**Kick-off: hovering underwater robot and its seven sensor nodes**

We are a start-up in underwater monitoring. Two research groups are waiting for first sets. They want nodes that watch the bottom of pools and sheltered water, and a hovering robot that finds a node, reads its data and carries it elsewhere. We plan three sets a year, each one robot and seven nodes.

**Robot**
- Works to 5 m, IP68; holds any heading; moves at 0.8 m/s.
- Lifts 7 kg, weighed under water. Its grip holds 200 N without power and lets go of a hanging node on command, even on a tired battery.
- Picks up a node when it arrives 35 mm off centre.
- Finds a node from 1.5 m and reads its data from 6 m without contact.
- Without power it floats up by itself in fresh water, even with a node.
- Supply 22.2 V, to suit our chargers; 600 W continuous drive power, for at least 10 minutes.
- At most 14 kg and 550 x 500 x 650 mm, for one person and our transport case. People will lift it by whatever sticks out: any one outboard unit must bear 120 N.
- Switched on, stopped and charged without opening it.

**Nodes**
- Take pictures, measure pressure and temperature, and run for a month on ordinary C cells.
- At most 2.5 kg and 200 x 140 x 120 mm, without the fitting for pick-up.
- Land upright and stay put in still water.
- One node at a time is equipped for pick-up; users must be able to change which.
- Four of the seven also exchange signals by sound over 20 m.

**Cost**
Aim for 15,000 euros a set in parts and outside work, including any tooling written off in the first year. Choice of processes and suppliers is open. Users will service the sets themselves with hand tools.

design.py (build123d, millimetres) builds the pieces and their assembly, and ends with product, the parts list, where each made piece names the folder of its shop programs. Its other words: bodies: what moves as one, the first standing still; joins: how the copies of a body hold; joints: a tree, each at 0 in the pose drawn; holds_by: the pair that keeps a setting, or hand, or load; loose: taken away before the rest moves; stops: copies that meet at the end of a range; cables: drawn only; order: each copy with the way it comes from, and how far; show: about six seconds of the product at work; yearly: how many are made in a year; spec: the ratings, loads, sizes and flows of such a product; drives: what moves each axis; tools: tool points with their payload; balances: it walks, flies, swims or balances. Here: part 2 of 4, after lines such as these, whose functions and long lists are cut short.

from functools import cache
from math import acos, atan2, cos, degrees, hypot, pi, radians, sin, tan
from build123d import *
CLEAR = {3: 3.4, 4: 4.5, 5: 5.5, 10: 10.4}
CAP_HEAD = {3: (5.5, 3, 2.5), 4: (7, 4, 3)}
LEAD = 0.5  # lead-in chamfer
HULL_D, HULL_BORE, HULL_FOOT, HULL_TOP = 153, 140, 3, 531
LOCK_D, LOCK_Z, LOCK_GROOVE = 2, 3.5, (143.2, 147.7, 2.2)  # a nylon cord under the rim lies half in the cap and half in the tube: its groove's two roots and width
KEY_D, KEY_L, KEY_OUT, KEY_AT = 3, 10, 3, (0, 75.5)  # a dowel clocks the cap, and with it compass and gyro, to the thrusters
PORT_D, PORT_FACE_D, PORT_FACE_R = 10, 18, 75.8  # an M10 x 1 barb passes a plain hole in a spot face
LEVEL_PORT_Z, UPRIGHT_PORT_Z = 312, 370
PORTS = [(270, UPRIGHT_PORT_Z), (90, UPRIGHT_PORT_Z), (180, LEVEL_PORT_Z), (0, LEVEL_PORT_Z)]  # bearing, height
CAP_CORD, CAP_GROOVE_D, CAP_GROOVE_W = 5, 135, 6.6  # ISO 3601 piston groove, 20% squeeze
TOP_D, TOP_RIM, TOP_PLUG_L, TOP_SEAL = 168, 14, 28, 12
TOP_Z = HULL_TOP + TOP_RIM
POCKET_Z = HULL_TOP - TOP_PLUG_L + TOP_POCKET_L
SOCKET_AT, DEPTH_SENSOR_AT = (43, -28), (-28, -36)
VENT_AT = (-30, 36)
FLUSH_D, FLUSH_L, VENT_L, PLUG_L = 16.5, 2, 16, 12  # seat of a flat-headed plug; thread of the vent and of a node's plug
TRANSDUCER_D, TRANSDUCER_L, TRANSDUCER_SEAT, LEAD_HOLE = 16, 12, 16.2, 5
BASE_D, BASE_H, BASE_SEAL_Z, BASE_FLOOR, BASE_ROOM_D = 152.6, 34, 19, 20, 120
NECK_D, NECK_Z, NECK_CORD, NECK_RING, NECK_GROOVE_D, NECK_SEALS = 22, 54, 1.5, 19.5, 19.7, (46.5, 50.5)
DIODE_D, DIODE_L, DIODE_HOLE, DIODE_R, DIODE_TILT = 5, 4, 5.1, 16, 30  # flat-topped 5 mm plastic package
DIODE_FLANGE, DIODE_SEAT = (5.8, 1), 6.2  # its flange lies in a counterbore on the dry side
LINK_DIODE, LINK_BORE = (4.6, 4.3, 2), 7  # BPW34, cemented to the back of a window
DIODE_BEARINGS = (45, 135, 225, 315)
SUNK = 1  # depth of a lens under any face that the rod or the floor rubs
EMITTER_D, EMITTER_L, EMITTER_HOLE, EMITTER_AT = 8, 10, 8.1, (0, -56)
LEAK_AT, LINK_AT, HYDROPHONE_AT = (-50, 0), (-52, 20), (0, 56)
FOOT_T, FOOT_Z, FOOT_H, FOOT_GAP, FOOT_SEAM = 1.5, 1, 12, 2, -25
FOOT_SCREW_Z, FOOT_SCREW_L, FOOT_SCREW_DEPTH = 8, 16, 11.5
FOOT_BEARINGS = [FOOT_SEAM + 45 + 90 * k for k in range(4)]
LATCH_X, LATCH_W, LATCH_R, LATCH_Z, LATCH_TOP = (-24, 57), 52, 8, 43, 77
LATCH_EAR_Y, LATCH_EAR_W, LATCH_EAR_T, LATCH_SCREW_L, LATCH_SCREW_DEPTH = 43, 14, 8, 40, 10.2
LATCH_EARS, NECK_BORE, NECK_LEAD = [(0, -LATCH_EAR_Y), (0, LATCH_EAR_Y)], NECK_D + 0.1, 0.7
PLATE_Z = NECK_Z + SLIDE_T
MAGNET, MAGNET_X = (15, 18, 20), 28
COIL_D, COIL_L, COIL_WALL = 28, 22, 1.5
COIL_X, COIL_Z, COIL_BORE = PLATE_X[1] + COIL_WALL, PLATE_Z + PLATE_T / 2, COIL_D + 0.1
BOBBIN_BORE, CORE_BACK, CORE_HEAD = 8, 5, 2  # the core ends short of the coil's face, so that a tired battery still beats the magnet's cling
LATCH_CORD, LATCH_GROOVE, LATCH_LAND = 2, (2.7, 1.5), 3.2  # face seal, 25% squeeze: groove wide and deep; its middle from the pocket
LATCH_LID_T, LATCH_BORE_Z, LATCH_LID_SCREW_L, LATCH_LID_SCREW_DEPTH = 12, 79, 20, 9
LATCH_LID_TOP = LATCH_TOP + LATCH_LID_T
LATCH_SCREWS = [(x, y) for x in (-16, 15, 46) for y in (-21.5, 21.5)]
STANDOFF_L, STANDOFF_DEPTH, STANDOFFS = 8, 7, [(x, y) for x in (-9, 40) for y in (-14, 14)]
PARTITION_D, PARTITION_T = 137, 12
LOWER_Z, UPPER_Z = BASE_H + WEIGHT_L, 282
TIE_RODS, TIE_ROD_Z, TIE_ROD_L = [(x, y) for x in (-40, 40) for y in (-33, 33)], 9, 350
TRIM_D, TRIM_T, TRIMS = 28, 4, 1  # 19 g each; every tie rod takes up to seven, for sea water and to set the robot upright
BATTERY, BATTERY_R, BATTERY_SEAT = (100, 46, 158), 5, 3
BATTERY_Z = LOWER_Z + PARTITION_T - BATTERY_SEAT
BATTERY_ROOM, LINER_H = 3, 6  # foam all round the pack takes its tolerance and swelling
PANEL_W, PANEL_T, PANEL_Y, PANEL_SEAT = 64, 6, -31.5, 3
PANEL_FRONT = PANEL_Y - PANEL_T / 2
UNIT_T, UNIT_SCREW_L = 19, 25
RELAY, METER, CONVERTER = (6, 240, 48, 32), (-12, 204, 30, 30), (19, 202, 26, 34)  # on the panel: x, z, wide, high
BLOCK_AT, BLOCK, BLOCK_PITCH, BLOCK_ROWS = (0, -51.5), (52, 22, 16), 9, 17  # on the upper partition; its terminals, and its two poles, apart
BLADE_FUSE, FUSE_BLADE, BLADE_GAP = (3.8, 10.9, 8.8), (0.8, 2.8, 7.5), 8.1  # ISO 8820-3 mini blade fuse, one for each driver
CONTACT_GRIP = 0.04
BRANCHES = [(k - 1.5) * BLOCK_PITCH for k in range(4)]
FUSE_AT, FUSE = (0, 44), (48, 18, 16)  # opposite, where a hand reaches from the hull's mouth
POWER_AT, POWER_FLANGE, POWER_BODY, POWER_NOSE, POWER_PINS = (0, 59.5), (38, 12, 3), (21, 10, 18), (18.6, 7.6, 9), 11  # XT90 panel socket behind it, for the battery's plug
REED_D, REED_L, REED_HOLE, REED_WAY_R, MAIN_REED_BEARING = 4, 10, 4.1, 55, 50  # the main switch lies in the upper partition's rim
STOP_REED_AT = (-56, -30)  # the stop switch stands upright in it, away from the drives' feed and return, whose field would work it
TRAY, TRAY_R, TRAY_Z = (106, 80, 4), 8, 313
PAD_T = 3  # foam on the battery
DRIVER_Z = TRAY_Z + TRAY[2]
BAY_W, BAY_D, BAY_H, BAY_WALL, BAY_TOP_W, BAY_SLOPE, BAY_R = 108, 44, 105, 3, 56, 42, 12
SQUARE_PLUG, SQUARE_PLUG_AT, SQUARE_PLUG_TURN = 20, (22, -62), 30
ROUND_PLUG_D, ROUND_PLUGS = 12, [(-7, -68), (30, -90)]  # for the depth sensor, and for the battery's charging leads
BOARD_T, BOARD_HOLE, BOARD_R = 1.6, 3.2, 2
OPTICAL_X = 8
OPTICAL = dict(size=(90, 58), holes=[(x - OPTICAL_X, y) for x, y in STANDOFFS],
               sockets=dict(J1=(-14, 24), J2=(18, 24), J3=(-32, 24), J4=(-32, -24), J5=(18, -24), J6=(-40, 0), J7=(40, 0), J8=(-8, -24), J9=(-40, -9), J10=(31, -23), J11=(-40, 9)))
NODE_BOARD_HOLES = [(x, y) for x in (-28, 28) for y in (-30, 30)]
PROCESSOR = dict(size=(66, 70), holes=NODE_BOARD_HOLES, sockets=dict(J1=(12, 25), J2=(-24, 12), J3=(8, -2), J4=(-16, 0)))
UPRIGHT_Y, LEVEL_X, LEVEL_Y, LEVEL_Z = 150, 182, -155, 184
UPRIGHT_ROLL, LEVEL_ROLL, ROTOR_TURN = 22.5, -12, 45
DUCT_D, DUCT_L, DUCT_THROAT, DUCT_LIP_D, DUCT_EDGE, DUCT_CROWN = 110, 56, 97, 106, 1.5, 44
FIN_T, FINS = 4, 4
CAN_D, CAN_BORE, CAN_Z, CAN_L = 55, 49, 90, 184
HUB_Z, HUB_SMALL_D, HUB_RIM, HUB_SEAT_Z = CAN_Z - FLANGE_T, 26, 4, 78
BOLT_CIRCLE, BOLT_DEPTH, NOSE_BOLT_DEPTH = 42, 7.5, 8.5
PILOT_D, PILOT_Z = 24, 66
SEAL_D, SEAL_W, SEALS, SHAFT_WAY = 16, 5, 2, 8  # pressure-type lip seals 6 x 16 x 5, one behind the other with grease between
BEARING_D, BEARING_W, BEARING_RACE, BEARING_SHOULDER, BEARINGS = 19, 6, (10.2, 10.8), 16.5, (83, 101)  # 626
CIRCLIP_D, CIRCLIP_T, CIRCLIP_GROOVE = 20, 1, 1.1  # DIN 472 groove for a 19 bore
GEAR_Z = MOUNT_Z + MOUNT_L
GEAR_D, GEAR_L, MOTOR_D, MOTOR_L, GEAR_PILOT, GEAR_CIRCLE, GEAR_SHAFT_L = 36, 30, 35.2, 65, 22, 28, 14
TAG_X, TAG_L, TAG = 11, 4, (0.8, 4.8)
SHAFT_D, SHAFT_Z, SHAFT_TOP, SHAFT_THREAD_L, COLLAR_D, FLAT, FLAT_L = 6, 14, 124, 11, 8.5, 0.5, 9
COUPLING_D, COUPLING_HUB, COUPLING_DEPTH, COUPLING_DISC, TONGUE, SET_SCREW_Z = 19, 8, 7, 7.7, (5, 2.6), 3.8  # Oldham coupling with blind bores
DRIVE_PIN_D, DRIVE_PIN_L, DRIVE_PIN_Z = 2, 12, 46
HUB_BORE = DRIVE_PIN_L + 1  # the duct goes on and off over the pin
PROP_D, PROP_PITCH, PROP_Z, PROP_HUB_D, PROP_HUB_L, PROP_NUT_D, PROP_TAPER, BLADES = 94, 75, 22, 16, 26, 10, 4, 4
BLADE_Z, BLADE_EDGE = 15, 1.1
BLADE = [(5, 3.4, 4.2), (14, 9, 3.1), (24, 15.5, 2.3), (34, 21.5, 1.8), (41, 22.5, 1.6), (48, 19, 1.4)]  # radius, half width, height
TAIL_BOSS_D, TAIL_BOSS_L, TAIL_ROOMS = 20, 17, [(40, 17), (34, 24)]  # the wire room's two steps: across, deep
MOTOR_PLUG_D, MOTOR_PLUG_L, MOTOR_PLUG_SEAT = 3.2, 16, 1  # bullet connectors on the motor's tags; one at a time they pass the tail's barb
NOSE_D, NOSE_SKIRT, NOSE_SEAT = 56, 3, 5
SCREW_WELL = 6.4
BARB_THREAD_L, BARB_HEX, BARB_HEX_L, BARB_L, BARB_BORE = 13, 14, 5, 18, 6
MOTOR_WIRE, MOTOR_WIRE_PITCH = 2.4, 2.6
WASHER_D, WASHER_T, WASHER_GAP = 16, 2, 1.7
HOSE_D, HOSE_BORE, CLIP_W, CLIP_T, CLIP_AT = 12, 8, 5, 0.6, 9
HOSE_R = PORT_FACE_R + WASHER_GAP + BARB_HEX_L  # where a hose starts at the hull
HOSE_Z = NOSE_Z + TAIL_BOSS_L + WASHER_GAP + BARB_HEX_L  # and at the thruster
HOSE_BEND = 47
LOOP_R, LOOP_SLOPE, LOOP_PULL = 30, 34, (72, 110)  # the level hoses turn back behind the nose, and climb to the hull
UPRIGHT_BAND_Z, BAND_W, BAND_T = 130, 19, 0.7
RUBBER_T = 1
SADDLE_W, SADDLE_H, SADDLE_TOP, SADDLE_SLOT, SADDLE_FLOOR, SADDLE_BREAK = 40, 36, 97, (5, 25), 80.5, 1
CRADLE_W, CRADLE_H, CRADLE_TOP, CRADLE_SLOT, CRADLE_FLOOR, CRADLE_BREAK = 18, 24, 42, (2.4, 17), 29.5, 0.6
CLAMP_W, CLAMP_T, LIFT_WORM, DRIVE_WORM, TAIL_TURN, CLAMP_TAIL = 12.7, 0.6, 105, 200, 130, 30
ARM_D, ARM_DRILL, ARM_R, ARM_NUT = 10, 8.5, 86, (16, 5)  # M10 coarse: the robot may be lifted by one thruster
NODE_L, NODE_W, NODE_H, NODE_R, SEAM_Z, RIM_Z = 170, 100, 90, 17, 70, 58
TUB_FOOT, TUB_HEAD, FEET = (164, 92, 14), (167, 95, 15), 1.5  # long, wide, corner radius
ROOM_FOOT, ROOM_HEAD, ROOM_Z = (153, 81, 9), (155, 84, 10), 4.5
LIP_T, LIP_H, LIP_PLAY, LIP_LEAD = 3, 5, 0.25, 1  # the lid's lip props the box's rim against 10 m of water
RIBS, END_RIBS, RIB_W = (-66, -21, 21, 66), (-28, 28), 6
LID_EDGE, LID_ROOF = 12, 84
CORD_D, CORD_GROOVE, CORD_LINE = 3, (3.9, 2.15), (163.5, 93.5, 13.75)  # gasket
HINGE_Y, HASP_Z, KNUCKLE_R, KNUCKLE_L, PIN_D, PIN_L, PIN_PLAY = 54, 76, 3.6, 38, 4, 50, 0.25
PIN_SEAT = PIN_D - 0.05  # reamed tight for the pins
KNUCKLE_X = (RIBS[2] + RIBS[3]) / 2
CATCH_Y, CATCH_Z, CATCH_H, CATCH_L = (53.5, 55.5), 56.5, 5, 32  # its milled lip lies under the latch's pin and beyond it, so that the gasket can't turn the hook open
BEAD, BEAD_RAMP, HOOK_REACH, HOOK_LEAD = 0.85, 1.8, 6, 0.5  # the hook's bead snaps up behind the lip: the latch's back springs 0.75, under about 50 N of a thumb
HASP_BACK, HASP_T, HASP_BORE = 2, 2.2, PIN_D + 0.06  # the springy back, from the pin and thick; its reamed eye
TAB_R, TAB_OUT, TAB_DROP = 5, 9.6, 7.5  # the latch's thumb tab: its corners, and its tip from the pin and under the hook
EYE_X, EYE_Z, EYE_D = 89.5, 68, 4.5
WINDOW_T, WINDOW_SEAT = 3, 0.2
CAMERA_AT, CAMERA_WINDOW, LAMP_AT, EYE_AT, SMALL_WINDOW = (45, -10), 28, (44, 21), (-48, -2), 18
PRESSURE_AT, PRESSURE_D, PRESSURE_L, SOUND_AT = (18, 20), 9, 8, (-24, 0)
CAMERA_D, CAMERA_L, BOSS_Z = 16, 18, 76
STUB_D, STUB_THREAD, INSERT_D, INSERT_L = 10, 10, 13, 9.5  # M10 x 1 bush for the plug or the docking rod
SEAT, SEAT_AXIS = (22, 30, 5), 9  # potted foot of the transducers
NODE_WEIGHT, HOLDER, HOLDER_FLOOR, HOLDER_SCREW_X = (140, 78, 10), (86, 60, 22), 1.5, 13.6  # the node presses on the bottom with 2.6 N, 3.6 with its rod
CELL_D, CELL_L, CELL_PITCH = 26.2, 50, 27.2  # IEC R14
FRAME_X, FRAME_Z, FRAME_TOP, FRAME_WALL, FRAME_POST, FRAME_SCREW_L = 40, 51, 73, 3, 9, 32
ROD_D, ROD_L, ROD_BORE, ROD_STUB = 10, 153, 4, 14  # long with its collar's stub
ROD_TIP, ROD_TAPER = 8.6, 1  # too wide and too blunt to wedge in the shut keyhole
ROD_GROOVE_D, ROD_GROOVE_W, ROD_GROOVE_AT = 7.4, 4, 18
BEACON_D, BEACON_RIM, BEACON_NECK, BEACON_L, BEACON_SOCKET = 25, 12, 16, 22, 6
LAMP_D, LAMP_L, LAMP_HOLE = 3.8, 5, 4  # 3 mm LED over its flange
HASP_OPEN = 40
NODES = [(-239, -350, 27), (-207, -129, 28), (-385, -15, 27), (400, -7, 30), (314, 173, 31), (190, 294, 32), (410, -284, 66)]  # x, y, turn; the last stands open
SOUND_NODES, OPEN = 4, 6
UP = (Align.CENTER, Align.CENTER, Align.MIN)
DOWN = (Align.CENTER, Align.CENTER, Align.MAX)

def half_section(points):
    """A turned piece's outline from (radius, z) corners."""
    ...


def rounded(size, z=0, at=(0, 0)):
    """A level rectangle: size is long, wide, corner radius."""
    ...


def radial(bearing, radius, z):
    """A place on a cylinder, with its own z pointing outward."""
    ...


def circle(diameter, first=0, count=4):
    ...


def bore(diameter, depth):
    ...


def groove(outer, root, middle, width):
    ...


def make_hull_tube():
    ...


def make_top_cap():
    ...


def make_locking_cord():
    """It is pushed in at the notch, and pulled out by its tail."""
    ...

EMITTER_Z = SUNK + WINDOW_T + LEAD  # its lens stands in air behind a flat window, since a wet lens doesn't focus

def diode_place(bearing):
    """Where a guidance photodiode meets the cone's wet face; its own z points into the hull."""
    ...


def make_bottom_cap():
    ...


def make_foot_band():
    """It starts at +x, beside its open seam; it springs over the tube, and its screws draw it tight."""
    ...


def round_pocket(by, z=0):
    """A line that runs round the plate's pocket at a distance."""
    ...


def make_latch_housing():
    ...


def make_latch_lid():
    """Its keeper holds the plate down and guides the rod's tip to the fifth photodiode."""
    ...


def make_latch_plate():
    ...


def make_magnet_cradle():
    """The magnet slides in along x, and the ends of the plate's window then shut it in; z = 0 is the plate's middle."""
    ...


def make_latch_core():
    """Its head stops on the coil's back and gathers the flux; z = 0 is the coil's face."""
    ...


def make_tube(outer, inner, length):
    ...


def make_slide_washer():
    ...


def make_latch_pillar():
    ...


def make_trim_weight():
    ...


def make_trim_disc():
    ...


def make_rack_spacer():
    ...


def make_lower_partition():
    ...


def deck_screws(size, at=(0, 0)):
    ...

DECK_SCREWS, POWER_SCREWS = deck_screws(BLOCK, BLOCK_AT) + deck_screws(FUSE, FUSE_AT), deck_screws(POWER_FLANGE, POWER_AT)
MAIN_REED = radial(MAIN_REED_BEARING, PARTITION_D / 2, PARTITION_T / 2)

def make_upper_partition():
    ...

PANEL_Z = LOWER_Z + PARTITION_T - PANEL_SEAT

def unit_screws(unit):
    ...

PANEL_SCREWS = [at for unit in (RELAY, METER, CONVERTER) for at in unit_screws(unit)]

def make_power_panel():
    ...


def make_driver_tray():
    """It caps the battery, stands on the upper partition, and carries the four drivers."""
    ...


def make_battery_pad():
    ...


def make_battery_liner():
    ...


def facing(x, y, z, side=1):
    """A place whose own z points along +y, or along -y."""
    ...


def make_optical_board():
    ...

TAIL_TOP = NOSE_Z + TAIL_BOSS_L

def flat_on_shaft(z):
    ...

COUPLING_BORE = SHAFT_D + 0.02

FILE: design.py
def make_coupling_disc():
    wide, deep = TONGUE[0] + 0.04, TONGUE[1] + 0.2
    with BuildPart() as disc:
        Cylinder(COUPLING_D / 2, COUPLING_DISC, align=UP)
        Box(COUPLING_D + 1, wide, deep, align=UP, mode=Mode.SUBTRACT)
        with Locations((0, 0, COUPLING_DISC)):
            Box(wide, COUPLING_D + 1, deep, align=DOWN, mode=Mode.SUBTRACT)
    return disc.part


def blade_rise(radius, half, hand):
    return hand * PROP_PITCH * atan2(half, radius) / (2 * pi)


def blade_section(radius, half, height, hand):
    rise = blade_rise(radius, half, hand)
    with BuildSketch(Plane.YZ.offset(radius)) as section:
        with BuildLine():
            faces = [ThreePointArc((-half, BLADE_Z - rise + s * BLADE_EDGE / 2), (0, BLADE_Z + s * height / 2), (half, BLADE_Z + rise + s * BLADE_EDGE / 2)) for s in (-1, 1)]
            Line(faces[0] @ 0, faces[1] @ 0)
            Line(faces[0] @ 1, faces[1] @ 1)
        make_face()
    return section.sketch


def make_propeller(hand):
    with BuildPart() as blade:
        loft([blade_section(*row, hand) for row in BLADE])
        Cylinder(PROP_D / 2, PROP_HUB_L, align=UP, rotation=(0, 0, 45), mode=Mode.INTERSECT)
    with BuildPart() as propeller:
        revolve(half_section([(0, 0), (PROP_NUT_D / 2, 0), (PROP_HUB_D / 2, PROP_TAPER), (PROP_HUB_D / 2, PROP_HUB_L), (0, PROP_HUB_L)]), Axis.Z)
        with PolarLocations(0, BLADES):
            add(blade.part)
        with Locations((0, 0, DRIVE_PIN_Z - PROP_Z - DRIVE_PIN_D / 2)):
            Box(DRIVE_PIN_L + 0.8, DRIVE_PIN_D + 0.2, PROP_HUB_L, align=UP, mode=Mode.SUBTRACT)
        Hole(COUPLING_BORE / 2)
    return propeller.part


def make_right_propeller():
    return make_propeller(1)


def make_left_propeller():
    return make_propeller(-1)


def make_duct():
    lip, throat = DUCT_LIP_D / 2, DUCT_THROAT / 2
    with BuildPart() as duct:
        with BuildSketch(Plane.XZ):
            with BuildLine():
                ThreePointArc((lip, 0), (DUCT_D / 2 - 0.4, DUCT_CROWN / 2), (DUCT_D / 2, DUCT_CROWN))
                Line((DUCT_D / 2, DUCT_CROWN), (lip + 0.5, DUCT_L))
                Line((lip + 0.5, DUCT_L), (lip - DUCT_EDGE, DUCT_L))
                Line((throat, DUCT_CROWN), (throat, DUCT_CROWN / 2))
                RadiusArc((lip - DUCT_EDGE, DUCT_L), (throat, DUCT_CROWN), -26)
                RadiusArc((throat, DUCT_CROWN / 2), (lip - DUCT_EDGE, 0), -82)
                Line((lip - DUCT_EDGE, 0), (lip, 0))
            make_face()
        revolve(axis=Axis.Z)
        hub_foot = DUCT_L - 4
        revolve(half_section([(0, hub_foot), (HUB_SMALL_D / 2, hub_foot), (CAN_D / 2, HUB_Z - HUB_RIM), (CAN_D / 2, HUB_Z), (0, HUB_Z)]), Axis.Z)
        fin = half_section([(HUB_SMALL_D / 2 - 1, hub_foot), (throat - 2, hub_foot - 3), (lip - 1, hub_foot - 3), (lip - 1, DUCT_L), (CAN_D / 2 - 0.5, HUB_Z), (HUB_SMALL_D / 2 - 1, HUB_Z)])
        for k in range(FINS):
            extrude(fin.rotate(Axis.Z, 360 * k / FINS), FIN_T / 2, both=True)
        with Locations((0, 0, HUB_Z)):
            bore(PILOT_D + 0.4, HUB_Z - PILOT_Z + LEAD)
            bore(HUB_BORE, HUB_Z)
        with Locations(*[(*at, HUB_Z) for at in circle(BOLT_CIRCLE, 45)]):
            bore(CLEAR[3], HUB_Z - HUB_SEAT_Z)
        with Locations(*[(*at, HUB_SEAT_Z) for at in circle(BOLT_CIRCLE, 45)]):
            bore(SCREW_WELL, HUB_SEAT_Z - DUCT_L)
    return duct.part


def make_nose():
    radius = NOSE_D / 2
    with BuildPart() as nose:
        with BuildSketch(Plane.XZ):
            with BuildLine():
                Polyline((0, NOSE_SKIRT + radius), (0, 0), (radius, 0), (radius, NOSE_SKIRT))
                RadiusArc((radius, NOSE_SKIRT), (0, NOSE_SKIRT + radius), -radius)
            make_face()
        revolve(axis=Axis.Z)
        Hole(TAIL_BOSS_D / 2 + 0.25)
        with Locations(*[(*at, NOSE_SEAT) for at in circle(BOLT_CIRCLE, 45)]):
            bore(CLEAR[3], NOSE_SEAT)
            Cylinder(SCREW_WELL / 2, radius, align=UP, mode=Mode.SUBTRACT)
    return nose.part


# ---- Mounts


def saddle_outline(seat, top, wide, z=0):
    with BuildSketch(Plane.XY.offset(z)) as outline:
        with Locations((top / 2, 0)):
            Rectangle(top, wide)
        Circle(seat, mode=Mode.SUBTRACT)
        chamfer(outline.vertices().group_by(Axis.X)[-1], 2)
    return outline.sketch


def slot_outline(floor, slot, y, more=0):
    with BuildSketch(Plane.XZ.offset(-y)) as outline:
        with Locations((floor + slot[0] / 2, 0)):
            SlotOverall(slot[1] + 2 * more, slot[0] + 2 * more, rotation=90)
    return outline.sketch


def make_saddle(seat, top, wide, high, floor, slot, broken):
    """Drawn about the axis of what it sits on. The band runs through the slot; the arm screws into the top."""
    with BuildPart() as saddle:
        extrude(saddle_outline(seat, top, wide), high / 2, both=True)
        extrude(slot_outline(floor, slot, 0), wide, both=True, mode=Mode.SUBTRACT)
        for side in (-1, 1):
            loft([slot_outline(floor, slot, side * wide / 2, broken), slot_outline(floor, slot, side * (wide / 2 - broken))], mode=Mode.SUBTRACT)
        with Locations(radial(0, top, 0)):
            bore(ARM_D, top)
    return saddle.part


HULL_SADDLE = (HULL_D / 2 + RUBBER_T, SADDLE_TOP, SADDLE_W, SADDLE_H, SADDLE_FLOOR, SADDLE_SLOT, SADDLE_BREAK)
CAN_SADDLE = (CAN_D / 2, CRADLE_TOP, CRADLE_W, CRADLE_H, CRADLE_FLOOR, CRADLE_SLOT, CRADLE_BREAK)
RUBBER_SWEEP = 29


def make_hull_saddle():
    return make_saddle(*HULL_SADDLE)


def make_can_saddle():
    return make_saddle(*CAN_SADDLE)


def make_saddle_pad():
    inner = HULL_D / 2
    with BuildPart() as pad:
        revolve(half_section([(inner, 0), (inner + RUBBER_T, 0), (inner + RUBBER_T, SADDLE_H), (inner, SADDLE_H)]), Axis.Z, RUBBER_SWEEP)
    return pad.part


def band_outline(radius, floor, half, both):
    """The inside of a band that is drawn tight over one saddle, or over two opposite ones."""
    lift = atan2(half, floor) + acos(radius / hypot(floor, half))
    x, y = radius * cos(lift), radius * sin(lift)
    with BuildSketch() as outline:
        Circle(radius)
        for s in (1, -1) if both else (1,):
            Polygon((0, 0), (s * x, -s * y), (s * floor, -s * half), (s * floor, s * half), (s * x, s * y), align=None)
    return outline.sketch


def make_worm_clamp(radius, floor, half, both, wide, thick, worm, tail):
    with BuildPart() as clamp:
        inside = band_outline(radius, floor, half, both)
        with BuildSketch():
            add(inside)
            offset(amount=thick)
        extrude(amount=wide / 2, both=True)
        screw = Rot(0, 0, worm) * Pos(radius + 4.5, 0) * Rot(-90, 0, 0)
        with BuildSketch(Plane(screw)):
            Polygon((-4.5, -wide / 2), (0, -wide / 2), (3.6, -2.5), (3.6, 2.5), (0, wide / 2), (-4.5, wide / 2), align=None)
            offset(amount=-thick, kind=Kind.INTERSECTION, mode=Mode.SUBTRACT)
        extrude(amount=7, both=True)
        with Locations(screw):
            Cylinder(3.1, 17)
        with BuildSketch(Plane(screw).offset(8.5)):
            RegularPolygon(3.5, 6, major_radius=False)
        extrude(amount=4)
        if tail:
            with Locations(Rot(0, 0, TAIL_TURN) * Pos(radius + thick, -tail / 2)):
                Box(thick, tail, wide - 1)
        extrude(inside, wide, both=True, mode=Mode.SUBTRACT)
    return clamp.part


def make_hull_band():
    return make_worm_clamp(HULL_D / 2, SADDLE_FLOOR, SADDLE_W / 2 - SADDLE_BREAK, True, BAND_W, BAND_T, -90, 0)


def make_can_clamp(worm, tail):
    return make_worm_clamp(CAN_D / 2, CRADLE_FLOOR, CRADLE_W / 2 - CRADLE_BREAK, False, CLAMP_W, CLAMP_T, worm, tail)


# ---- Hoses


@cache
def upright_route():
    """From the port at +y to the nose below it."""
    with BuildLine() as route:
        Line((0, HOSE_R, UPRIGHT_PORT_Z), (0, UPRIGHT_Y - HOSE_BEND, UPRIGHT_PORT_Z))
        TangentArc((0, UPRIGHT_Y - HOSE_BEND, UPRIGHT_PORT_Z), (0, UPRIGHT_Y, UPRIGHT_PORT_Z - HOSE_BEND), tangent=(0, 1, 0))
        Line((0, UPRIGHT_Y, UPRIGHT_PORT_Z - HOSE_BEND), (0, UPRIGHT_Y, HOSE_Z))
    return route.wire()


@cache
def level_route(side):
    start, end = Vector(side * HOSE_R, 0, LEVEL_PORT_Z), Vector(side * LEVEL_X, LEVEL_Y + HOSE_Z, LEVEL_Z)
    first, last = start + Vector(side * (BARB_L + 2), 0, 0), end + Vector(0, BARB_L + 2, 0)
    climb = Vector(0, -cos(radians(LOOP_SLOPE)), sin(radians(LOOP_SLOPE)))
    turned = last + Vector(0, climb.Z, 1 - climb.Y) * LOOP_R
    with BuildLine() as route:
        Line(start, first)
        Bezier(first, first + Vector(side * LOOP_PULL[0], 0, 0), turned + climb * LOOP_PULL[1], turned)
        TangentArc(turned, last, tangent=-climb)
        Line(last, end)
    return route.wire()


def make_hose(route):
    with BuildPart() as hose:
        with BuildSketch(Plane(route @ 0, z_dir=route % 0)):
            Circle(HOSE_D / 2)
            Circle(HOSE_BORE / 2, mode=Mode.SUBTRACT)
        sweep(path=route)
    return hose.part


def make_barb():
    with BuildPart() as barb:
        with BuildSketch():
            RegularPolygon(BARB_HEX / 2, 6, major_radius=False)
        extrude(amount=BARB_HEX_L)
        Cylinder(PORT_D / 2, BARB_THREAD_L, align=DOWN)
        stem, top = HOSE_BORE / 2, BARB_HEX_L + BARB_L
        revolve(half_section([(0, 0), (stem, 0), (stem, top - 5), (stem + 0.4, top - 5), (stem - 0.3, top), (0, top)]), Axis.Z)
        Hole(BARB_BORE / 2)
    return barb.part


def make_barb_potting():
    """It is cast round the two motor wires, so that a flooded thruster or a cut hose can't flood the hull"""
    with BuildPart() as potting:
        with Locations((0, 0, -BARB_THREAD_L)):
            Cylinder(BARB_BORE / 2, BARB_THREAD_L + BARB_HEX_L + BARB_L, align=UP)
        with Locations(*[(0, s * MOTOR_WIRE_PITCH / 2) for s in (-1, 1)]):
            Hole(MOTOR_WIRE / 2)
    return potting.part


def make_ear_clip():
    with BuildPart() as clip:
        Cylinder(HOSE_D / 2 + CLIP_T, CLIP_W)
        with Locations((HOSE_D / 2 + 1, 0)):
            Box(3, 4, CLIP_W)
        Hole(HOSE_D / 2 - 0.15)
    return clip.part


# ---- Sensor node


def side_view(points, x):
    """An outline across the case at x, from (y, z) corners."""
    with BuildSketch(Plane.YZ.offset(x)) as sketch:
        Polygon(*points, align=None)
    return sketch.sketch


def along_case(x, y, z):
    return Pos(x, y, z) * Rot(0, 90, 0)


def make_node_box():
    edge = NODE_W / 2
    with BuildPart() as box:
        loft([rounded(TUB_FOOT, FEET), rounded(TUB_HEAD, RIM_Z)])
        fillet(box.edges().group_by(Axis.Z)[0], 4)
        extrude(rounded((NODE_L, NODE_W, NODE_R), RIM_Z), SEAM_Z - RIM_Z)
        foot = TUB_FOOT[1] / 2
        for x in RIBS:
            extrude(side_view([(-foot, 0), (foot, 0), (foot + 2, 3), (edge, RIM_Z), (-edge, RIM_Z), (-foot - 2, 3)], x), RIB_W / 2, both=True)
            extrude(side_view([(edge - 3, RIM_Z - 6), (HINGE_Y + KNUCKLE_R, SEAM_Z - 4), (HINGE_Y + KNUCKLE_R, SEAM_Z), (edge - 3, SEAM_Z)], x), RIB_W / 2, both=True)
            with Locations(along_case(x, HINGE_Y, SEAM_Z)):
                Cylinder(KNUCKLE_R, RIB_W)
        end = TUB_FOOT[0] / 2
        for y in END_RIBS:
            with BuildSketch(Plane.XZ.offset(y)):
                Polygon((-end, FEET), (end, FEET), (end + 1.5, FEET + 3), (NODE_L / 2, RIM_Z), (-NODE_L / 2, RIM_Z), (-end - 1.5, FEET + 3), align=None)
            extrude(amount=RIB_W / 2, both=True)
        inner, outer = [-y for y in CATCH_Y]
        catch = [(-edge + 1, RIM_Z), (inner + RIM_Z - CATCH_Z, RIM_Z), (inner, CATCH_Z), (outer + LEAD, CATCH_Z), (outer, CATCH_Z + LEAD), (outer, CATCH_Z + CATCH_H), (-edge + 1, CATCH_Z + 2 * CATCH_H)]
        for x in (-KNUCKLE_X, KNUCKLE_X):
            extrude(side_view(catch, x), CATCH_L / 2, both=True)
        with BuildSketch(Plane.XZ):
            Polygon((NODE_L / 2 - 1, RIM_Z), (EYE_X + 4, RIM_Z + 4), (EYE_X + 4, EYE_Z + 7), (NODE_L / 2 + 0.6, EYE_Z + 7), (NODE_L / 2 + 0.6, SEAM_Z), (NODE_L / 2 - 1, SEAM_Z), align=None)
            with Locations((EYE_X, EYE_Z)):
                Circle(EYE_D / 2, mode=Mode.SUBTRACT)
        extrude(amount=2.5, both=True)
        loft([rounded(ROOM_FOOT, ROOM_Z), rounded(ROOM_HEAD, SEAM_Z)], mode=Mode.SUBTRACT)
        with Locations(along_case(0, HINGE_Y, SEAM_Z)):
            Hole(PIN_SEAT / 2, NODE_L / 2)
    return box.part


FRAME_SCREWS = [(side * FRAME_X + x, y) for side in (-1, 1) for x, y in NODE_BOARD_HOLES]
WINDOWS = [(CAMERA_AT, CAMERA_WINDOW, CAMERA_D + 0.3), (LAMP_AT, SMALL_WINDOW, EMITTER_D + 0.3), (EYE_AT, SMALL_WINDOW, LINK_BORE)]  # place, glass, bore under it


def widened(size, by):
    """A rounded rectangle's size, larger by so much all round."""
    return size[0] + 2 * by, size[1] + 2 * by, size[2] + by


def cord_groove():
    with BuildSketch(Plane.XY.offset(SEAM_Z)) as ring:
        RectangleRounded(*widened(CORD_LINE, CORD_GROOVE[0] / 2))
        RectangleRounded(*widened(CORD_LINE, -CORD_GROOVE[0] / 2), mode=Mode.SUBTRACT)
    return ring.sketch

def make_node_lid(sound=False):
    edge, top = NODE_W / 2, NODE_H - 1
    with BuildPart() as lid:
        extrude(rounded((NODE_L, NODE_W, NODE_R), SEAM_Z), top - SEAM_Z)
        fillet(lid.edges().group_by(Axis.Z)[-1], LID_EDGE)
        extrude(rounded((NODE_L - 2 * LID_EDGE - 14, NODE_W - 2 * LID_EDGE - 4, 5), top), NODE_H - top)
        for x in RIBS:
            with BuildSketch(Plane.YZ.offset(x)) as rib:
                with Locations((0, SEAM_Z)):
                    Rectangle(NODE_W + 1.6, NODE_H - SEAM_Z, align=(Align.CENTER, Align.MIN))
                fillet(rib.vertices().group_by(Axis.Y)[-1], LID_EDGE)
                with Locations((edge + 1, SEAM_Z)):
                    Rectangle(4, 10, mode=Mode.SUBTRACT)
            extrude(amount=RIB_W / 2, both=True)
            extrude(side_view([(-edge + 3, HASP_Z - KNUCKLE_R - 1.5), (-HINGE_Y, HASP_Z - KNUCKLE_R), (-HINGE_Y, HASP_Z + KNUCKLE_R), (-edge + 4, HASP_Z + 8)], x), RIB_W / 2, both=True)
            with Locations(along_case(x, -HINGE_Y, HASP_Z)):
                Cylinder(KNUCKLE_R, RIB_W)
        for x in (-KNUCKLE_X, KNUCKLE_X):
            extrude(side_view([(edge - 3, SEAM_Z), (HINGE_Y + KNUCKLE_R, SEAM_Z), (HINGE_Y + 2, SEAM_Z + KNUCKLE_R), (edge - 3, SEAM_Z + 12)], x), KNUCKLE_L / 2, both=True)
            with Locations(along_case(x, HINGE_Y, SEAM_Z)):
                Cylinder(KNUCKLE_R, KNUCKLE_L)
        extrude(rounded(widened(ROOM_HEAD, -LIP_PLAY), SEAM_Z), -LIP_H)
        chamfer(lid.edges().group_by(Axis.Z)[0], LIP_LEAD)
        with BuildPart(mode=Mode.SUBTRACT) as room:
            extrude(rounded(widened(ROOM_HEAD, -LIP_PLAY - LIP_T), SEAM_Z - LIP_H), LID_ROOF - SEAM_Z + LIP_H)
            fillet(room.edges().group_by(Axis.Z)[-1], 5)
        extrude(cord_groove(), CORD_GROOVE[1], mode=Mode.SUBTRACT)
        for at, d in [*((at, hole + 5) for at, glass, hole in WINDOWS), ((0, 0), INSERT_D + 6), (PRESSURE_AT, PRESSURE_D + 5)]:
            with Locations((*at, BOSS_Z)):
                Cylinder(d / 2, LID_ROOF - BOSS_Z + 1, align=UP)
        with Locations(*[Pos(*at, FRAME_TOP) * Rot(180, 0, 0) for at in FRAME_SCREWS]):
            Cylinder(4, LID_ROOF - FRAME_TOP + 1, align=DOWN)
            bore(2.3, 10)
        for at, glass, hole in WINDOWS:
            with Locations((*at, NODE_H)):
                bore(glass + 2 * WINDOW_SEAT, WINDOW_T)
                bore(hole, NODE_H - BOSS_Z)
        with Locations((*PRESSURE_AT, NODE_H)):
            bore(PRESSURE_D + 0.3, PRESSURE_L)
            bore(LEAD_HOLE, NODE_H - BOSS_Z)
        with Locations((0, 0, NODE_H)):
            bore(FLUSH_D, FLUSH_L)
            bore(CLEAR[STUB_D], NODE_H - BOSS_Z)
        with Locations((0, 0, BOSS_Z + INSERT_L)):
            bore(INSERT_D + 0.2, INSERT_L)
        with Locations(along_case(0, HINGE_Y, SEAM_Z)):
            Hole((PIN_D + PIN_PLAY) / 2, NODE_L / 2)
        with Locations(along_case(0, -HINGE_Y, HASP_Z)):
            Hole(PIN_SEAT / 2, NODE_L / 2)
        if sound:
            with Locations((*SOUND_AT, NODE_H)):
                bore(LEAD_HOLE, NODE_H - LID_ROOF)
    return lid.part


def make_sound_lid():
    return make_node_lid(sound=True)


HASP_SEAT, HASP_FACE, BEAD_Y = CATCH_Z - HASP_Z, -HASP_BACK - HASP_T, HINGE_Y - CATCH_Y[0] + 0.1  # from the pin
HASP = [(0.2 - KNUCKLE_R, 1), (HASP_FACE, -1.5), (HASP_FACE, HASP_SEAT - 2), (-TAB_OUT, HASP_SEAT - TAB_DROP + 2), (-TAB_OUT, HASP_SEAT - TAB_DROP), (3 - TAB_OUT, HASP_SEAT - TAB_DROP), (-1, HASP_SEAT - 4),
        (HOOK_REACH, HASP_SEAT - 2), (HOOK_REACH, HASP_SEAT + HOOK_LEAD), (BEAD_Y + BEAD_RAMP + LEAD, HASP_SEAT + BEAD), (BEAD_Y + BEAD_RAMP, HASP_SEAT + BEAD), (BEAD_Y, HASP_SEAT),
        (LEAD - HASP_BACK, HASP_SEAT), (-HASP_BACK, HASP_SEAT + LEAD), (-HASP_BACK, 1)]


def make_node_latch():
    with BuildPart() as latch:
        extrude(side_view(HASP, 0), KNUCKLE_L / 2, both=True)
        extrude(rounded((KNUCKLE_L, KNUCKLE_L, TAB_R), at=(0, KNUCKLE_L / 2 - TAB_OUT), z=KNUCKLE_R), 2 * HASP_SEAT, mode=Mode.INTERSECT)
        with Locations(along_case(0, 0, 0)):
            Cylinder(KNUCKLE_R, KNUCKLE_L)
            Hole(HASP_BORE / 2, KNUCKLE_L)
    return latch.part


def make_board_frame():
    long, wide = PROCESSOR["size"]
    high = FRAME_TOP - FRAME_Z
    with BuildPart() as frame:
        extrude(rounded((long, wide, 5)), high)
        extrude(rounded((long - 2 * FRAME_WALL, wide - 2 * FRAME_WALL, 2)), high, mode=Mode.SUBTRACT)
        with Locations((0, 0, high - 4)):
            Box(long, wide - 4 * FRAME_POST + 8, high, align=DOWN, mode=Mode.SUBTRACT)
        with Locations(*NODE_BOARD_HOLES):
            Cylinder(FRAME_POST / 2, high, align=UP)
            Hole(CLEAR[3] / 2)
    return frame.part


def make_node_weight():
    with BuildPart() as weight:
        extrude(rounded((*NODE_WEIGHT[:2], 10)), NODE_WEIGHT[2])
        with Locations(*[(x, 0) for x in (-HOLDER_SCREW_X, HOLDER_SCREW_X)]):
            Hole(3 / 2)
    return weight.part


def make_disc(diameter, thick):
    with BuildPart() as disc:
        Cylinder(diameter / 2, thick, align=UP)
    return disc.part


def make_camera_window():
    return make_disc(CAMERA_WINDOW, WINDOW_T)


def make_small_window():
    return make_disc(SMALL_WINDOW, WINDOW_T)


SOUND_GAP, SOUND_WIRE = 3, 1  # between the backs of the two transducers; their leads


def make_transducer_seat():
    with BuildPart() as seat:
        loft([rounded((*SEAT[:2], 7)), rounded((SEAT[0] - 4, SEAT[1] - 2, 5), SEAT[2])])
        with Locations(facing(0, 0, SEAT_AXIS)):
            Hole(TRANSDUCER_SEAT / 2, SEAT[1])
        Hole(LEAD_HOLE / 2)
    return seat.part


def make_sound_potting():
    """A paste that doesn't run: it is injected from inside the lid, round the two leads, until it stands flush between the transducers."""
    roof = LID_ROOF - NODE_H
    with BuildPart() as potting:
        with Locations(facing(0, 0, SEAT_AXIS)):
            Cylinder(TRANSDUCER_SEAT / 2, SOUND_GAP)
        with Locations((0, 0, roof)):
            Cylinder(LEAD_HOLE / 2, SEAT_AXIS - TRANSDUCER_SEAT / 2 - roof, align=UP)
            Cylinder(SOUND_GAP / 2 - 0.1, SEAT_AXIS - roof, align=UP)
        with Locations(*[(s * SOUND_WIRE, 0, SEAT_AXIS) for s in (-1, 1)]):
            bore(SOUND_WIRE, SEAT_AXIS - roof)
    return potting.part


ROD_SEAT = BEACON_L - BEACON_SOCKET
ROD_TOP = ROD_L - ROD_STUB - ROD_SEAT
ROD_GROOVE_Z = ROD_TOP - ROD_GROOVE_AT


def make_docking_rod():
    """z = 0 is its foot, on the floor of the collar's socket."""
    with BuildPart() as rod:
        revolve(half_section([(ROD_BORE / 2, 0), (ROD_D / 2 - LEAD, 0), (ROD_D / 2, LEAD), (ROD_D / 2, ROD_TOP - ROD_TAPER), (ROD_TIP / 2, ROD_TOP), (ROD_BORE / 2, ROD_TOP)]), Axis.Z)
        revolve(groove(ROD_D, ROD_GROOVE_D, ROD_GROOVE_Z - ROD_GROOVE_W / 2, ROD_GROOVE_W), Axis.Z, mode=Mode.SUBTRACT)
    return rod.part


BEACON_SLOPE = (BEACON_D - BEACON_NECK) / 2
BEACON_STUB = [(STUB_D / 2 - 0.7, -ROD_STUB), (STUB_D / 2, 0.7 - ROD_STUB), (STUB_D / 2, 0), (BEACON_D / 2, 0)]
BEACON_TOP = [(BEACON_D / 2, BEACON_RIM), (BEACON_NECK / 2, BEACON_RIM + BEACON_SLOPE), (BEACON_NECK / 2, BEACON_L)]
BEACON_R = (BEACON_D + BEACON_NECK) / 4
BEACONS = [Rot(0, 0, bearing) * Pos(BEACON_R, 0, BEACON_RIM + BEACON_SLOPE / 2) * Rot(0, 45, 0) for bearing in (0, 180)]
BEACON_DEPTH = round(hypot(BEACON_R, BEACON_R), 1)  # each lamp's hole runs down to the middle of the bore


def make_beacon_collar():
    """The rod's steel foot, with two lamps that shine up and outward; z = 0 stops on the lid."""
    with BuildPart() as collar:
        revolve(half_section([(ROD_BORE / 2, -ROD_STUB), *BEACON_STUB, *BEACON_TOP, (ROD_BORE / 2, BEACON_L)]), Axis.Z)
        with Locations((0, 0, BEACON_L)):
            bore(ROD_D + 0.1, BEACON_SOCKET)
        with Locations(*BEACONS):
            bore(LAMP_HOLE, BEACON_DEPTH)
    return collar.part


# ---- Bought parts


def hexagon(across, z=0):
    with BuildSketch(Plane.XY.offset(z)) as sketch:
        RegularPolygon(across / 2, 6, major_radius=False)
    return sketch.sketch


def make_cap_screw(d, length):
    head, high, key = CAP_HEAD[d]
    with BuildPart() as screw:
        Cylinder(head / 2, high, align=UP)
        Cylinder(d / 2, length, align=DOWN)
        extrude(hexagon(key, high), -0.55 * high, mode=Mode.SUBTRACT)
    return screw.part


def make_button_screw(length):
    with BuildPart() as screw:
        revolve(half_section([(0, -length), (1.5, -length), (1.5, 0), (2.85, 0), (2.85, 0.3), (2.3, 1), (1.3, 1.65), (0, 1.65)]), Axis.Z)
        extrude(hexagon(2, 1.65), -1, mode=Mode.SUBTRACT)
    return screw.part


def make_tapping_screw(length):
    with BuildPart() as screw:
        revolve(half_section([(0, -length), (0.3, -length), (1.45, 2.3 - length), (1.45, 0), (2.75, 0), (2.75, 1.3), (1.8, 2.4), (0, 2.4)]), Axis.Z)
    return screw.part


def make_stud(d, length):
    with BuildPart() as stud:
        Cylinder(d / 2, length, align=DOWN)
    return stud.part


def make_nut(d, across, high):
    with BuildPart() as nut:
        extrude(hexagon(across), high)
        Hole(d / 2)
    return nut.part


def make_lock_nut():
    with BuildPart() as nut:
        extrude(hexagon(8), 4.7)
        revolve(half_section([(0, 0), (3.75, 0), (3.75, 5.6), (3.2, 6.2), (0, 6.2)]), Axis.Z)
        Hole(5 / 2)
    return nut.part


KNURLED_NUT = (20, 5)  # across, high


def make_knurled_nut():
    with BuildPart() as nut:
        Cylinder(KNURLED_NUT[0] / 2, KNURLED_NUT[1], align=UP)
        chamfer(nut.edges().filter_by(GeomType.CIRCLE), LEAD)
        Hole(5 / 2)
    return nut.part


def make_bearing_ring(outer, inner):
    with BuildPart() as ring:
        Cylinder(outer / 2, BEARING_W, align=UP)
        Hole(inner / 2)
        chamfer([e for e in ring.edges().filter_by(GeomType.CIRCLE) if round(2 * e.radius, 1) in (BEARING_D, SHAFT_D)], 0.3)
    return ring.part


def make_standoff():
    with BuildPart() as standoff:
        extrude(hexagon(5.5), STANDOFF_L)
        Cylinder(3 / 2, 6, align=DOWN)
        with Locations((0, 0, STANDOFF_L)):
            bore(3, 6)
    return standoff.part


def make_o_ring(inner, cord):
    with BuildPart() as ring:
        Torus((inner + cord) / 2, cord / 2)
    return ring.part


def make_laid_ring(line, cord):
    """An O-ring as it lies in a groove with straight sides."""
    with BuildPart() as gasket:
        path = line.wire()
        with BuildSketch(Plane(path @ 0, z_dir=path % 0)):
            Circle(cord / 2)
        sweep(path=path)
    return gasket.part


def make_node_gasket():
    return make_laid_ring(rounded(CORD_LINE), CORD_D)


def make_lip_seal():
    with BuildPart() as seal:
        revolve(half_section([(SEAL_D / 2, 0), (SEAL_D / 2, SEAL_W), (SHAFT_D / 2 + 1, SEAL_W), (SHAFT_D / 2, 1.5), (SHAFT_D / 2, 1), (SHAFT_D / 2 + 1.5, 0.5),
                              (SHAFT_D / 2 + 2, SEAL_W - 1.5), (SEAL_D / 2 - 1.2, SEAL_W - 1.5), (SEAL_D / 2 - 1.2, 0)]), Axis.Z)
    return seal.part


def make_circlip():
    with BuildPart() as clip:
        revolve(half_section([(BEARING_SHOULDER / 2 - 0.25, 0), (CIRCLIP_D / 2, 0), (CIRCLIP_D / 2, CIRCLIP_T), (BEARING_SHOULDER / 2 - 0.25, CIRCLIP_T)]), Axis.Z, 320)
    return clip.part


MOTOR_TOP = GEAR_Z + GEAR_L + MOTOR_L


def make_gearmotor():
    with BuildPart() as motor:
        revolve(half_section([(0, GEAR_Z - 2), (GEAR_PILOT / 2 - 0.02, GEAR_Z - 2), (GEAR_PILOT / 2 - 0.02, GEAR_Z), (GEAR_D / 2, GEAR_Z), (GEAR_D / 2, GEAR_Z + GEAR_L), (MOTOR_D / 2, GEAR_Z + GEAR_L),
                              (MOTOR_D / 2, MOTOR_TOP - 1), (MOTOR_D / 2 - 1, MOTOR_TOP), (6.5, MOTOR_TOP), (6.5, MOTOR_TOP + 3), (0, MOTOR_TOP + 3)]), Axis.Z)
        with Locations(*[(x, 0, MOTOR_TOP) for x in (-TAG_X, TAG_X)]):
            Box(*TAG, TAG_L, align=UP)
        with Locations(Pos(0, 0, GEAR_Z - 2) * Rot(180, 0, 0)):
            bore(SHAFT_D + 0.06, 14)
        with Locations(*[Pos(*at, GEAR_Z) * Rot(180, 0, 0) for at in circle(GEAR_CIRCLE, 45)]):
            bore(3, 6)
    return motor.part


MOTOR_PLUG_Z = MOTOR_TOP + TAG_L - MOTOR_PLUG_SEAT + MOTOR_PLUG_D / 2


def make_motor_plug():
    """Pin and socket, mated; the pin's cup is soldered over the motor's tag."""
    with BuildPart() as plug:
        Cylinder(MOTOR_PLUG_D / 2, MOTOR_PLUG_L, rotation=(90, 0, 0))
        with Locations((0, 0, MOTOR_PLUG_SEAT - MOTOR_PLUG_D / 2)):
            Box(TAG[0] + 0.04, TAG[1] + 0.04, MOTOR_PLUG_SEAT, align=DOWN, mode=Mode.SUBTRACT)
    return plug.part


def make_gearmotor_shaft():
    with BuildPart() as shaft:
        with Locations((0, 0, GEAR_Z - GEAR_SHAFT_L)):
            Cylinder(SHAFT_D / 2, GEAR_SHAFT_L + 12, align=UP)
        flat_on_shaft(GEAR_Z - GEAR_SHAFT_L)
    return shaft.part


def make_block(size, radius, holes=()):
    with BuildPart() as block:
        extrude(rounded((*size[:2], radius)), size[2])
        if holes:
            with Locations(*holes):
                Hole(CLEAR[3] / 2)
    return block.part


def fuse_blades(grip=0, mode=Mode.ADD):
    with Locations(*[(0, s * BLADE_GAP / 2) for s in (-1, 1)]):
        Box(FUSE_BLADE[0] - grip, *FUSE_BLADE[1:], align=DOWN, mode=mode)


def make_branch_fuse():
    with BuildPart() as fuse:
        extrude(rounded((*BLADE_FUSE[:2], 0.6)), BLADE_FUSE[2])
        fuse_blades()
    return fuse.part


def make_terminal_block():
    with BuildPart() as block:
        add(make_block(BLOCK, 1, deck_screws(BLOCK)))
        with Locations(*[(x, 0, BLOCK[2]) for x in BRANCHES]):
            fuse_blades(CONTACT_GRIP, Mode.SUBTRACT)
    return block.part


def make_battery_socket():
    """z = 0 is the underside of its flange."""
    with BuildPart() as socket:
        add(make_block(POWER_FLANGE, 5, deck_screws(POWER_FLANGE)))
        extrude(rounded((*POWER_BODY[:2], 2.5), POWER_FLANGE[2]), -POWER_BODY[2])
        extrude(rounded((POWER_NOSE[0], POWER_NOSE[1] - CONTACT_GRIP, 1.5), POWER_FLANGE[2]), -POWER_NOSE[2], mode=Mode.SUBTRACT)
    return socket.part


def make_battery_plug():
    with BuildPart() as plug:
        extrude(rounded((*POWER_BODY[:2], 2.5)), POWER_BODY[2])
        extrude(rounded((*POWER_NOSE[:2], 1.5)), -POWER_NOSE[2])
    return plug.part


def make_panel_unit(unit):
    x, z, wide, high = unit
    return make_block((wide, high, UNIT_T), 2, [(u - x, v - z) for u, v in unit_screws(unit)])


def make_bulkhead_part(head, high, thread, length):
    """A plug, sensor or socket with its own O-ring under a round head."""
    with BuildPart() as part:
        Cylinder(head / 2, high, align=UP)
        chamfer(part.edges().group_by(Axis.Z)[-1], LEAD)
        Cylinder(thread / 2, length, align=DOWN)
        extrude(hexagon(4, high), -1.5, mode=Mode.SUBTRACT)
    return part.part


def make_lamp(diameter, length):
    """A can with a lens at -z."""
    with BuildPart() as lamp:
        Cylinder(diameter / 2, length, align=UP)
        fillet(lamp.edges().group_by(Axis.Z)[0], diameter / 3)
    return lamp.part


def make_photodiode():
    """Its flat window is at z = 0."""
    with BuildPart() as diode:
        Cylinder(DIODE_D / 2, DIODE_L, align=UP)
        with Locations((0, 0, DIODE_L)):
            Cylinder(DIODE_FLANGE[0] / 2, DIODE_FLANGE[1], align=UP)
    return diode.part


def make_transducer():
    with BuildPart() as transducer:
        Cylinder(TRANSDUCER_D / 2, TRANSDUCER_L, align=UP)
        fillet(transducer.edges().group_by(Axis.Z)[-1], 1.5)
    return transducer.part


def make_square_plug():
    with BuildPart() as plug:
        Box(SQUARE_PLUG, SQUARE_PLUG, 14, align=UP)
        Box(SQUARE_PLUG - 4, SQUARE_PLUG - 4, BAY_WALL + 3, align=DOWN)
        with Locations((0, 0, -BAY_WALL)):
            Box(SQUARE_PLUG - 2.6, 6, 2, align=DOWN)
    return plug.part


def make_round_plug():
    with BuildPart() as plug:
        Cylinder(ROUND_PLUG_D / 2, BAY_WALL + 3, align=DOWN)
        extrude(hexagon(15), 3)
        Cylinder(ROUND_PLUG_D / 2 + 1, 16, align=UP)
    return plug.part


def make_cell():
    with BuildPart() as cell:
        Cylinder(CELL_D / 2, CELL_L - 1.5, align=UP)
        Cylinder(3.5, CELL_L, align=UP)
    return cell.part


CELL_PLACES = [facing((k - 1) * CELL_PITCH, side * -CELL_L / 2, HOLDER_FLOOR + CELL_D / 2, side) for k, side in enumerate((1, -1, 1))]


def make_cell_holder():
    with BuildPart() as holder:
        extrude(rounded((*HOLDER[:2], 4)), HOLDER[2])
        with Locations((0, 0, HOLDER_FLOOR)):
            Box(HOLDER[0], CELL_L, HOLDER[2], align=UP, mode=Mode.SUBTRACT)
        with Locations((0, -CELL_L / 4), (0, CELL_L / 4)):
            Box(2 * CELL_PITCH + CELL_D + 2.4, 10, HOLDER_FLOOR + CELL_D / 2 + 3.5, align=UP)
        with Locations(*CELL_PLACES):
            Cylinder(CELL_D / 2 + 0.02, CELL_L, align=UP, mode=Mode.SUBTRACT)
        with Locations(*[(x, 0) for x in (-HOLDER_SCREW_X, HOLDER_SCREW_X)]):
            Hole(CLEAR[3] / 2)
    return holder.part


def make_cord_lock():
    with BuildPart() as lock:
        extrude(rounded((20, 14, 5)), 9)
        fillet(lock.edges().group_by(Axis.Z)[-1], 3)
    return lock.part


# ---- Places

DRIVES = ["aft lift", "fore lift", "green drive", "red drive"]
THRUSTERS = [Pos(0, -UPRIGHT_Y) * Rot(0, 0, UPRIGHT_ROLL), Pos(0, UPRIGHT_Y) * Rot(0, 0, UPRIGHT_ROLL + 180),
             facing(-LEVEL_X, LEVEL_Y, LEVEL_Z) * Rot(0, 0, LEVEL_ROLL), facing(LEVEL_X, LEVEL_Y, LEVEL_Z) * Rot(0, 0, LEVEL_ROLL)]
ROTORS = [place * Rot(0, 0, ROTOR_TURN) for place in THRUSTERS]
SADDLES = [Rot(0, 0, bearing) * Pos(0, 0, z) for (bearing, _), z in zip(PORTS, (UPRIGHT_BAND_Z, UPRIGHT_BAND_Z, LEVEL_Z, LEVEL_Z))]
CRADLES = [place * Pos(reach, 0) * Rot(0, 0, 180) * Rot(roll, 0, 0) for place, reach, roll in zip(SADDLES, (UPRIGHT_Y, UPRIGHT_Y, LEVEL_X, LEVEL_X), (180, 180, 90, 90))]
BARBS = [radial(bearing, PORT_FACE_R + WASHER_GAP, z) for bearing, z in PORTS] + [place * Pos(0, 0, TAIL_TOP + WASHER_GAP) for place in THRUSTERS]
FLIP = Rot(180, 0, 0)
BAY = Pos(0, 0, POCKET_Z)
OPTICAL_PLACE = Pos(OPTICAL_X, 0, LATCH_LID_TOP + STANDOFF_L)
UPPER_TOP = UPPER_Z + PARTITION_T
STOP_REED_Z = UPPER_Z + (PARTITION_T - REED_L) / 2
TRIM_Z = DRIVER_Z + 1 + 6.2  # over washer and lock nut
HUBS = [Pos(0, 0, SHAFT_TOP - COUPLING_DEPTH), Pos(0, 0, GEAR_Z - GEAR_SHAFT_L + COUPLING_DEPTH) * Rot(0, 0, 90) * FLIP]  # each stops on its shaft's end
FOOT_SCREWS = [radial(bearing, HULL_D / 2 + FOOT_T, FOOT_SCREW_Z) for bearing in FOOT_BEARINGS]
DIODES = [diode_place(bearing) * Pos(0, 0, SUNK) for bearing in DIODE_BEARINGS]


def swung(y, z, angle):
    return Pos(0, y, z) * Rot(-angle, 0, 0) * Pos(0, -y, -z)


ROD_Z = NODE_H + ROD_SEAT
ROD_REACH = (HINGE_Y - ROD_TIP / 2, ROD_Z + ROD_TOP - SEAM_Z)  # the tip from the hinge: the open lid leans on it
LID_OPEN = degrees(atan2(*ROD_REACH) + acos(-SEAM_Z / hypot(*ROD_REACH)))
BOXES = [Pos(x, y) * Rot(0, 0, turn) for x, y, turn in NODES]
LIDS = [place * swung(HINGE_Y, SEAM_Z, LID_OPEN * (n == OPEN)) for n, place in enumerate(BOXES)]
HASPS = [place * Pos(x, -HINGE_Y, HASP_Z) * Rot(-HASP_OPEN * (n == OPEN), 0, 0) for n, place in enumerate(LIDS) for x in (-KNUCKLE_X, KNUCKLE_X)]
HOLDER_Z = ROOM_Z + NODE_WEIGHT[2]
NODE_BOARDS = [Pos(side * FRAME_X, 0, FRAME_Z) * Rot(0, 180, 0) for side in (-1, 1)]
GLASS_Z = NODE_H - WINDOW_T
CORD_LOCKS = [(60, 92), (25, -92), (60, 92), (60, 92), (60, 92), (60, 92), (82, -64)]  # where each lanyard ends on the floor

if __name__ == "__main__":
    piece = cache(lambda make, *sizes: make(*sizes))
    assembly = Compound(children=[
        Location() * make_hull_tube(),  # Hull tube-1
        Location() * make_bottom_cap(),  # Bottom cap-1
        Pos(0, 0, HULL_TOP) * make_top_cap(),  # Top cap-1
        *[Pos(0, 0, z) * piece(make_o_ring, CAP_GROOVE_D, CAP_CORD) for z in (BASE_SEAL_Z, HULL_TOP - TOP_SEAL)],  # Cap O-ring
        Pos(0, 0, HULL_TOP - LOCK_Z) * make_locking_cord(),  # Locking cord-1
        Pos(*KEY_AT, HULL_TOP - KEY_OUT) * make_disc(KEY_D, KEY_L),  # Cap key-1
        Rot(0, 0, FOOT_SEAM) * Pos(0, 0, FOOT_Z) * make_foot_band(),  # Foot band-1
        *[place * piece(make_button_screw, FOOT_SCREW_L) for place in FOOT_SCREWS],  # Foot screw
        Pos(*SOCKET_AT, TOP_Z) * make_bulkhead_part(16, 6, 12, TOP_Z - POCKET_Z),  # Charging socket-1
        Pos(*DEPTH_SENSOR_AT, TOP_Z) * make_bulkhead_part(16, 2, 10, TOP_Z - POCKET_Z),  # Depth sensor-1
        Pos(*VENT_AT, TOP_Z - FLUSH_L) * make_bulkhead_part(16, FLUSH_L, 8, VENT_L),  # Vent plug-1
        *[place * Pos(0, 0, NODE_H - FLUSH_L) * piece(make_bulkhead_part, 16, FLUSH_L, STUB_D, PLUG_L) for place in LIDS[:OPEN]],  # Screw plug
        Pos(*HYDROPHONE_AT, SUNK + TRANSDUCER_L) * FLIP * piece(make_transducer),  # Transducer-1
        *[place * piece(make_photodiode) for place in (*DIODES, Pos(0, 0, LATCH_BORE_Z + SUNK))],  # Photodiode
        Pos(*EMITTER_AT, EMITTER_Z) * piece(make_lamp, EMITTER_D, EMITTER_L),  # Green emitter-1
        Pos(*LEAK_AT, BASE_FLOOR) * make_block((10, 20, 3), 1),  # Leak probe-1
        *[Pos(0, 0, z) * piece(make_o_ring, NECK_RING, NECK_CORD) for z in NECK_SEALS],  # Neck O-ring
        *[Pos(*at, BASE_FLOOR) * piece(make_latch_pillar) for at in LATCH_EARS],  # Latch pillar
        Location() * make_latch_housing(),  # Latch housing-1
        *[Pos(*at, LATCH_Z + LATCH_EAR_T) * piece(make_cap_screw, 4, LATCH_SCREW_L) for at in LATCH_EARS],  # Latch screw
        radial(0, COIL_X, COIL_Z) * make_tube(COIL_D, BOBBIN_BORE, COIL_L),  # Latch coil-1
        radial(0, COIL_X, COIL_Z) * make_latch_core(),  # Latch core-1
        Pos(0, 0, NECK_Z) * make_slide_washer(),  # Slide washer-1
        Pos(0, 0, PLATE_Z) * make_latch_plate(),  # Latch plate-1
        Pos(MAGNET_X, 0, COIL_Z) * make_magnet_cradle(),  # Magnet cradle-1
        Pos(MAGNET_X, 0, COIL_Z - MAGNET[2] / 2) * make_block(MAGNET, 0.3),  # Latch magnet-1
        Pos(0, 0, LATCH_TOP - LATCH_GROOVE[1] / 2) * make_laid_ring(round_pocket(LATCH_LAND), LATCH_CORD),  # Latch O-ring-1
        Location() * make_latch_lid(),  # Latch lid-1
        *[Pos(*at, LATCH_LID_TOP) * piece(make_cap_screw, 3, LATCH_LID_SCREW_L) for at in LATCH_SCREWS],  # Latch lid screw
        *[Pos(*at, LATCH_LID_TOP) * piece(make_standoff) for at in STANDOFFS],  # Standoff
        OPTICAL_PLACE * make_optical_board(),  # Optical board-1
        *[OPTICAL_PLACE * Pos(*at, BOARD_T) * piece(make_cap_screw, 3, 6) for at in OPTICAL["holes"]],  # Board screw
        *[Pos(*at, TIE_ROD_Z + TIE_ROD_L) * piece(make_stud, 5, TIE_ROD_L) for at in TIE_RODS],  # Tie rod
        Pos(0, 0, BASE_H) * make_trim_weight(),  # Trim weight-1
        Pos(0, 0, LOWER_Z) * make_lower_partition(),  # Lower partition-1
        *[Pos(*at, LOWER_Z + PARTITION_T) * piece(make_rack_spacer) for at in TIE_RODS],  # Rack spacer
        Pos(0, 0, BATTERY_Z) * make_block(BATTERY, BATTERY_R),  # Battery-1
        *[Pos(0, 0, z) * piece(make_battery_liner) for z in (BATTERY_Z, UPPER_Z + (PARTITION_T - LINER_H) / 2)],  # Battery liner
        facing(0, PANEL_Y + PANEL_T / 2, PANEL_Z, -1) * make_power_panel(),  # Power panel-1

        facing(RELAY[0], PANEL_FRONT, RELAY[1], -1) * make_panel_unit(RELAY),  # Drive relay-1
        facing(METER[0], PANEL_FRONT, METER[1], -1) * make_panel_unit(METER),  # Power sensor-1
        facing(CONVERTER[0], PANEL_FRONT, CONVERTER[1], -1) * make_panel_unit(CONVERTER),  # Converter-1
        *[facing(x, PANEL_FRONT - UNIT_T, z, -1) * piece(make_cap_screw, 3, UNIT_SCREW_L) for x, z in PANEL_SCREWS],  # Unit screw
        Pos(0, 0, UPPER_Z) * make_upper_partition(),  # Upper partition-1
        Pos(*BLOCK_AT, UPPER_TOP) * make_terminal_block(),  # Terminal block-1
        *[Pos(BLOCK_AT[0] + x, BLOCK_AT[1], UPPER_TOP + BLOCK[2]) * piece(make_branch_fuse) for x in BRANCHES],  # Branch fuse
        Pos(*POWER_AT, UPPER_TOP) * make_battery_socket(),  # Battery socket-1
        Pos(*POWER_AT, UPPER_TOP + POWER_FLANGE[2]) * make_battery_plug(),  # Battery plug-1
        *[Pos(*at, UPPER_TOP + POWER_FLANGE[2]) * piece(make_cap_screw, 3, 12) for at in POWER_SCREWS],  # Socket screw
        Pos(*FUSE_AT, UPPER_TOP) * make_block(FUSE, 2, deck_screws(FUSE)),  # Main fuse-1
        *[Pos(*at, UPPER_TOP + BLOCK[2]) * piece(make_cap_screw, 3, UNIT_SCREW_L) for at in DECK_SCREWS],  # Unit screw
        Pos(*STOP_REED_AT, STOP_REED_Z) * piece(make_disc, REED_D, REED_L),  # Stop switch-1
        Pos(0, 0, UPPER_Z) * MAIN_REED * Pos(0, 0, -REED_L - LEAD) * piece(make_disc, REED_D, REED_L),  # Main switch-1
        Pos(0, 0, TRAY_Z - PAD_T) * make_battery_pad(),  # Battery pad-1
        Pos(0, 0, TRAY_Z) * make_driver_tray(),  # Driver tray-1
        *[Pos(*at, DRIVER_Z) * piece(make_tube, 10, 5.3, 1) for at in TIE_RODS],  # Rack washer
        *[Pos(*at, DRIVER_Z + 1) * piece(make_lock_nut) for at in TIE_RODS],  # Rack nut
        *[Pos(*at, TRIM_Z + k * TRIM_T) * piece(make_trim_disc) for k in range(TRIMS) for at in TIE_RODS],  # Trim disc
        *[Pos(*at, TRIM_Z + TRIMS * TRIM_T) * piece(make_knurled_nut) for at in TIE_RODS],  # Trim nut
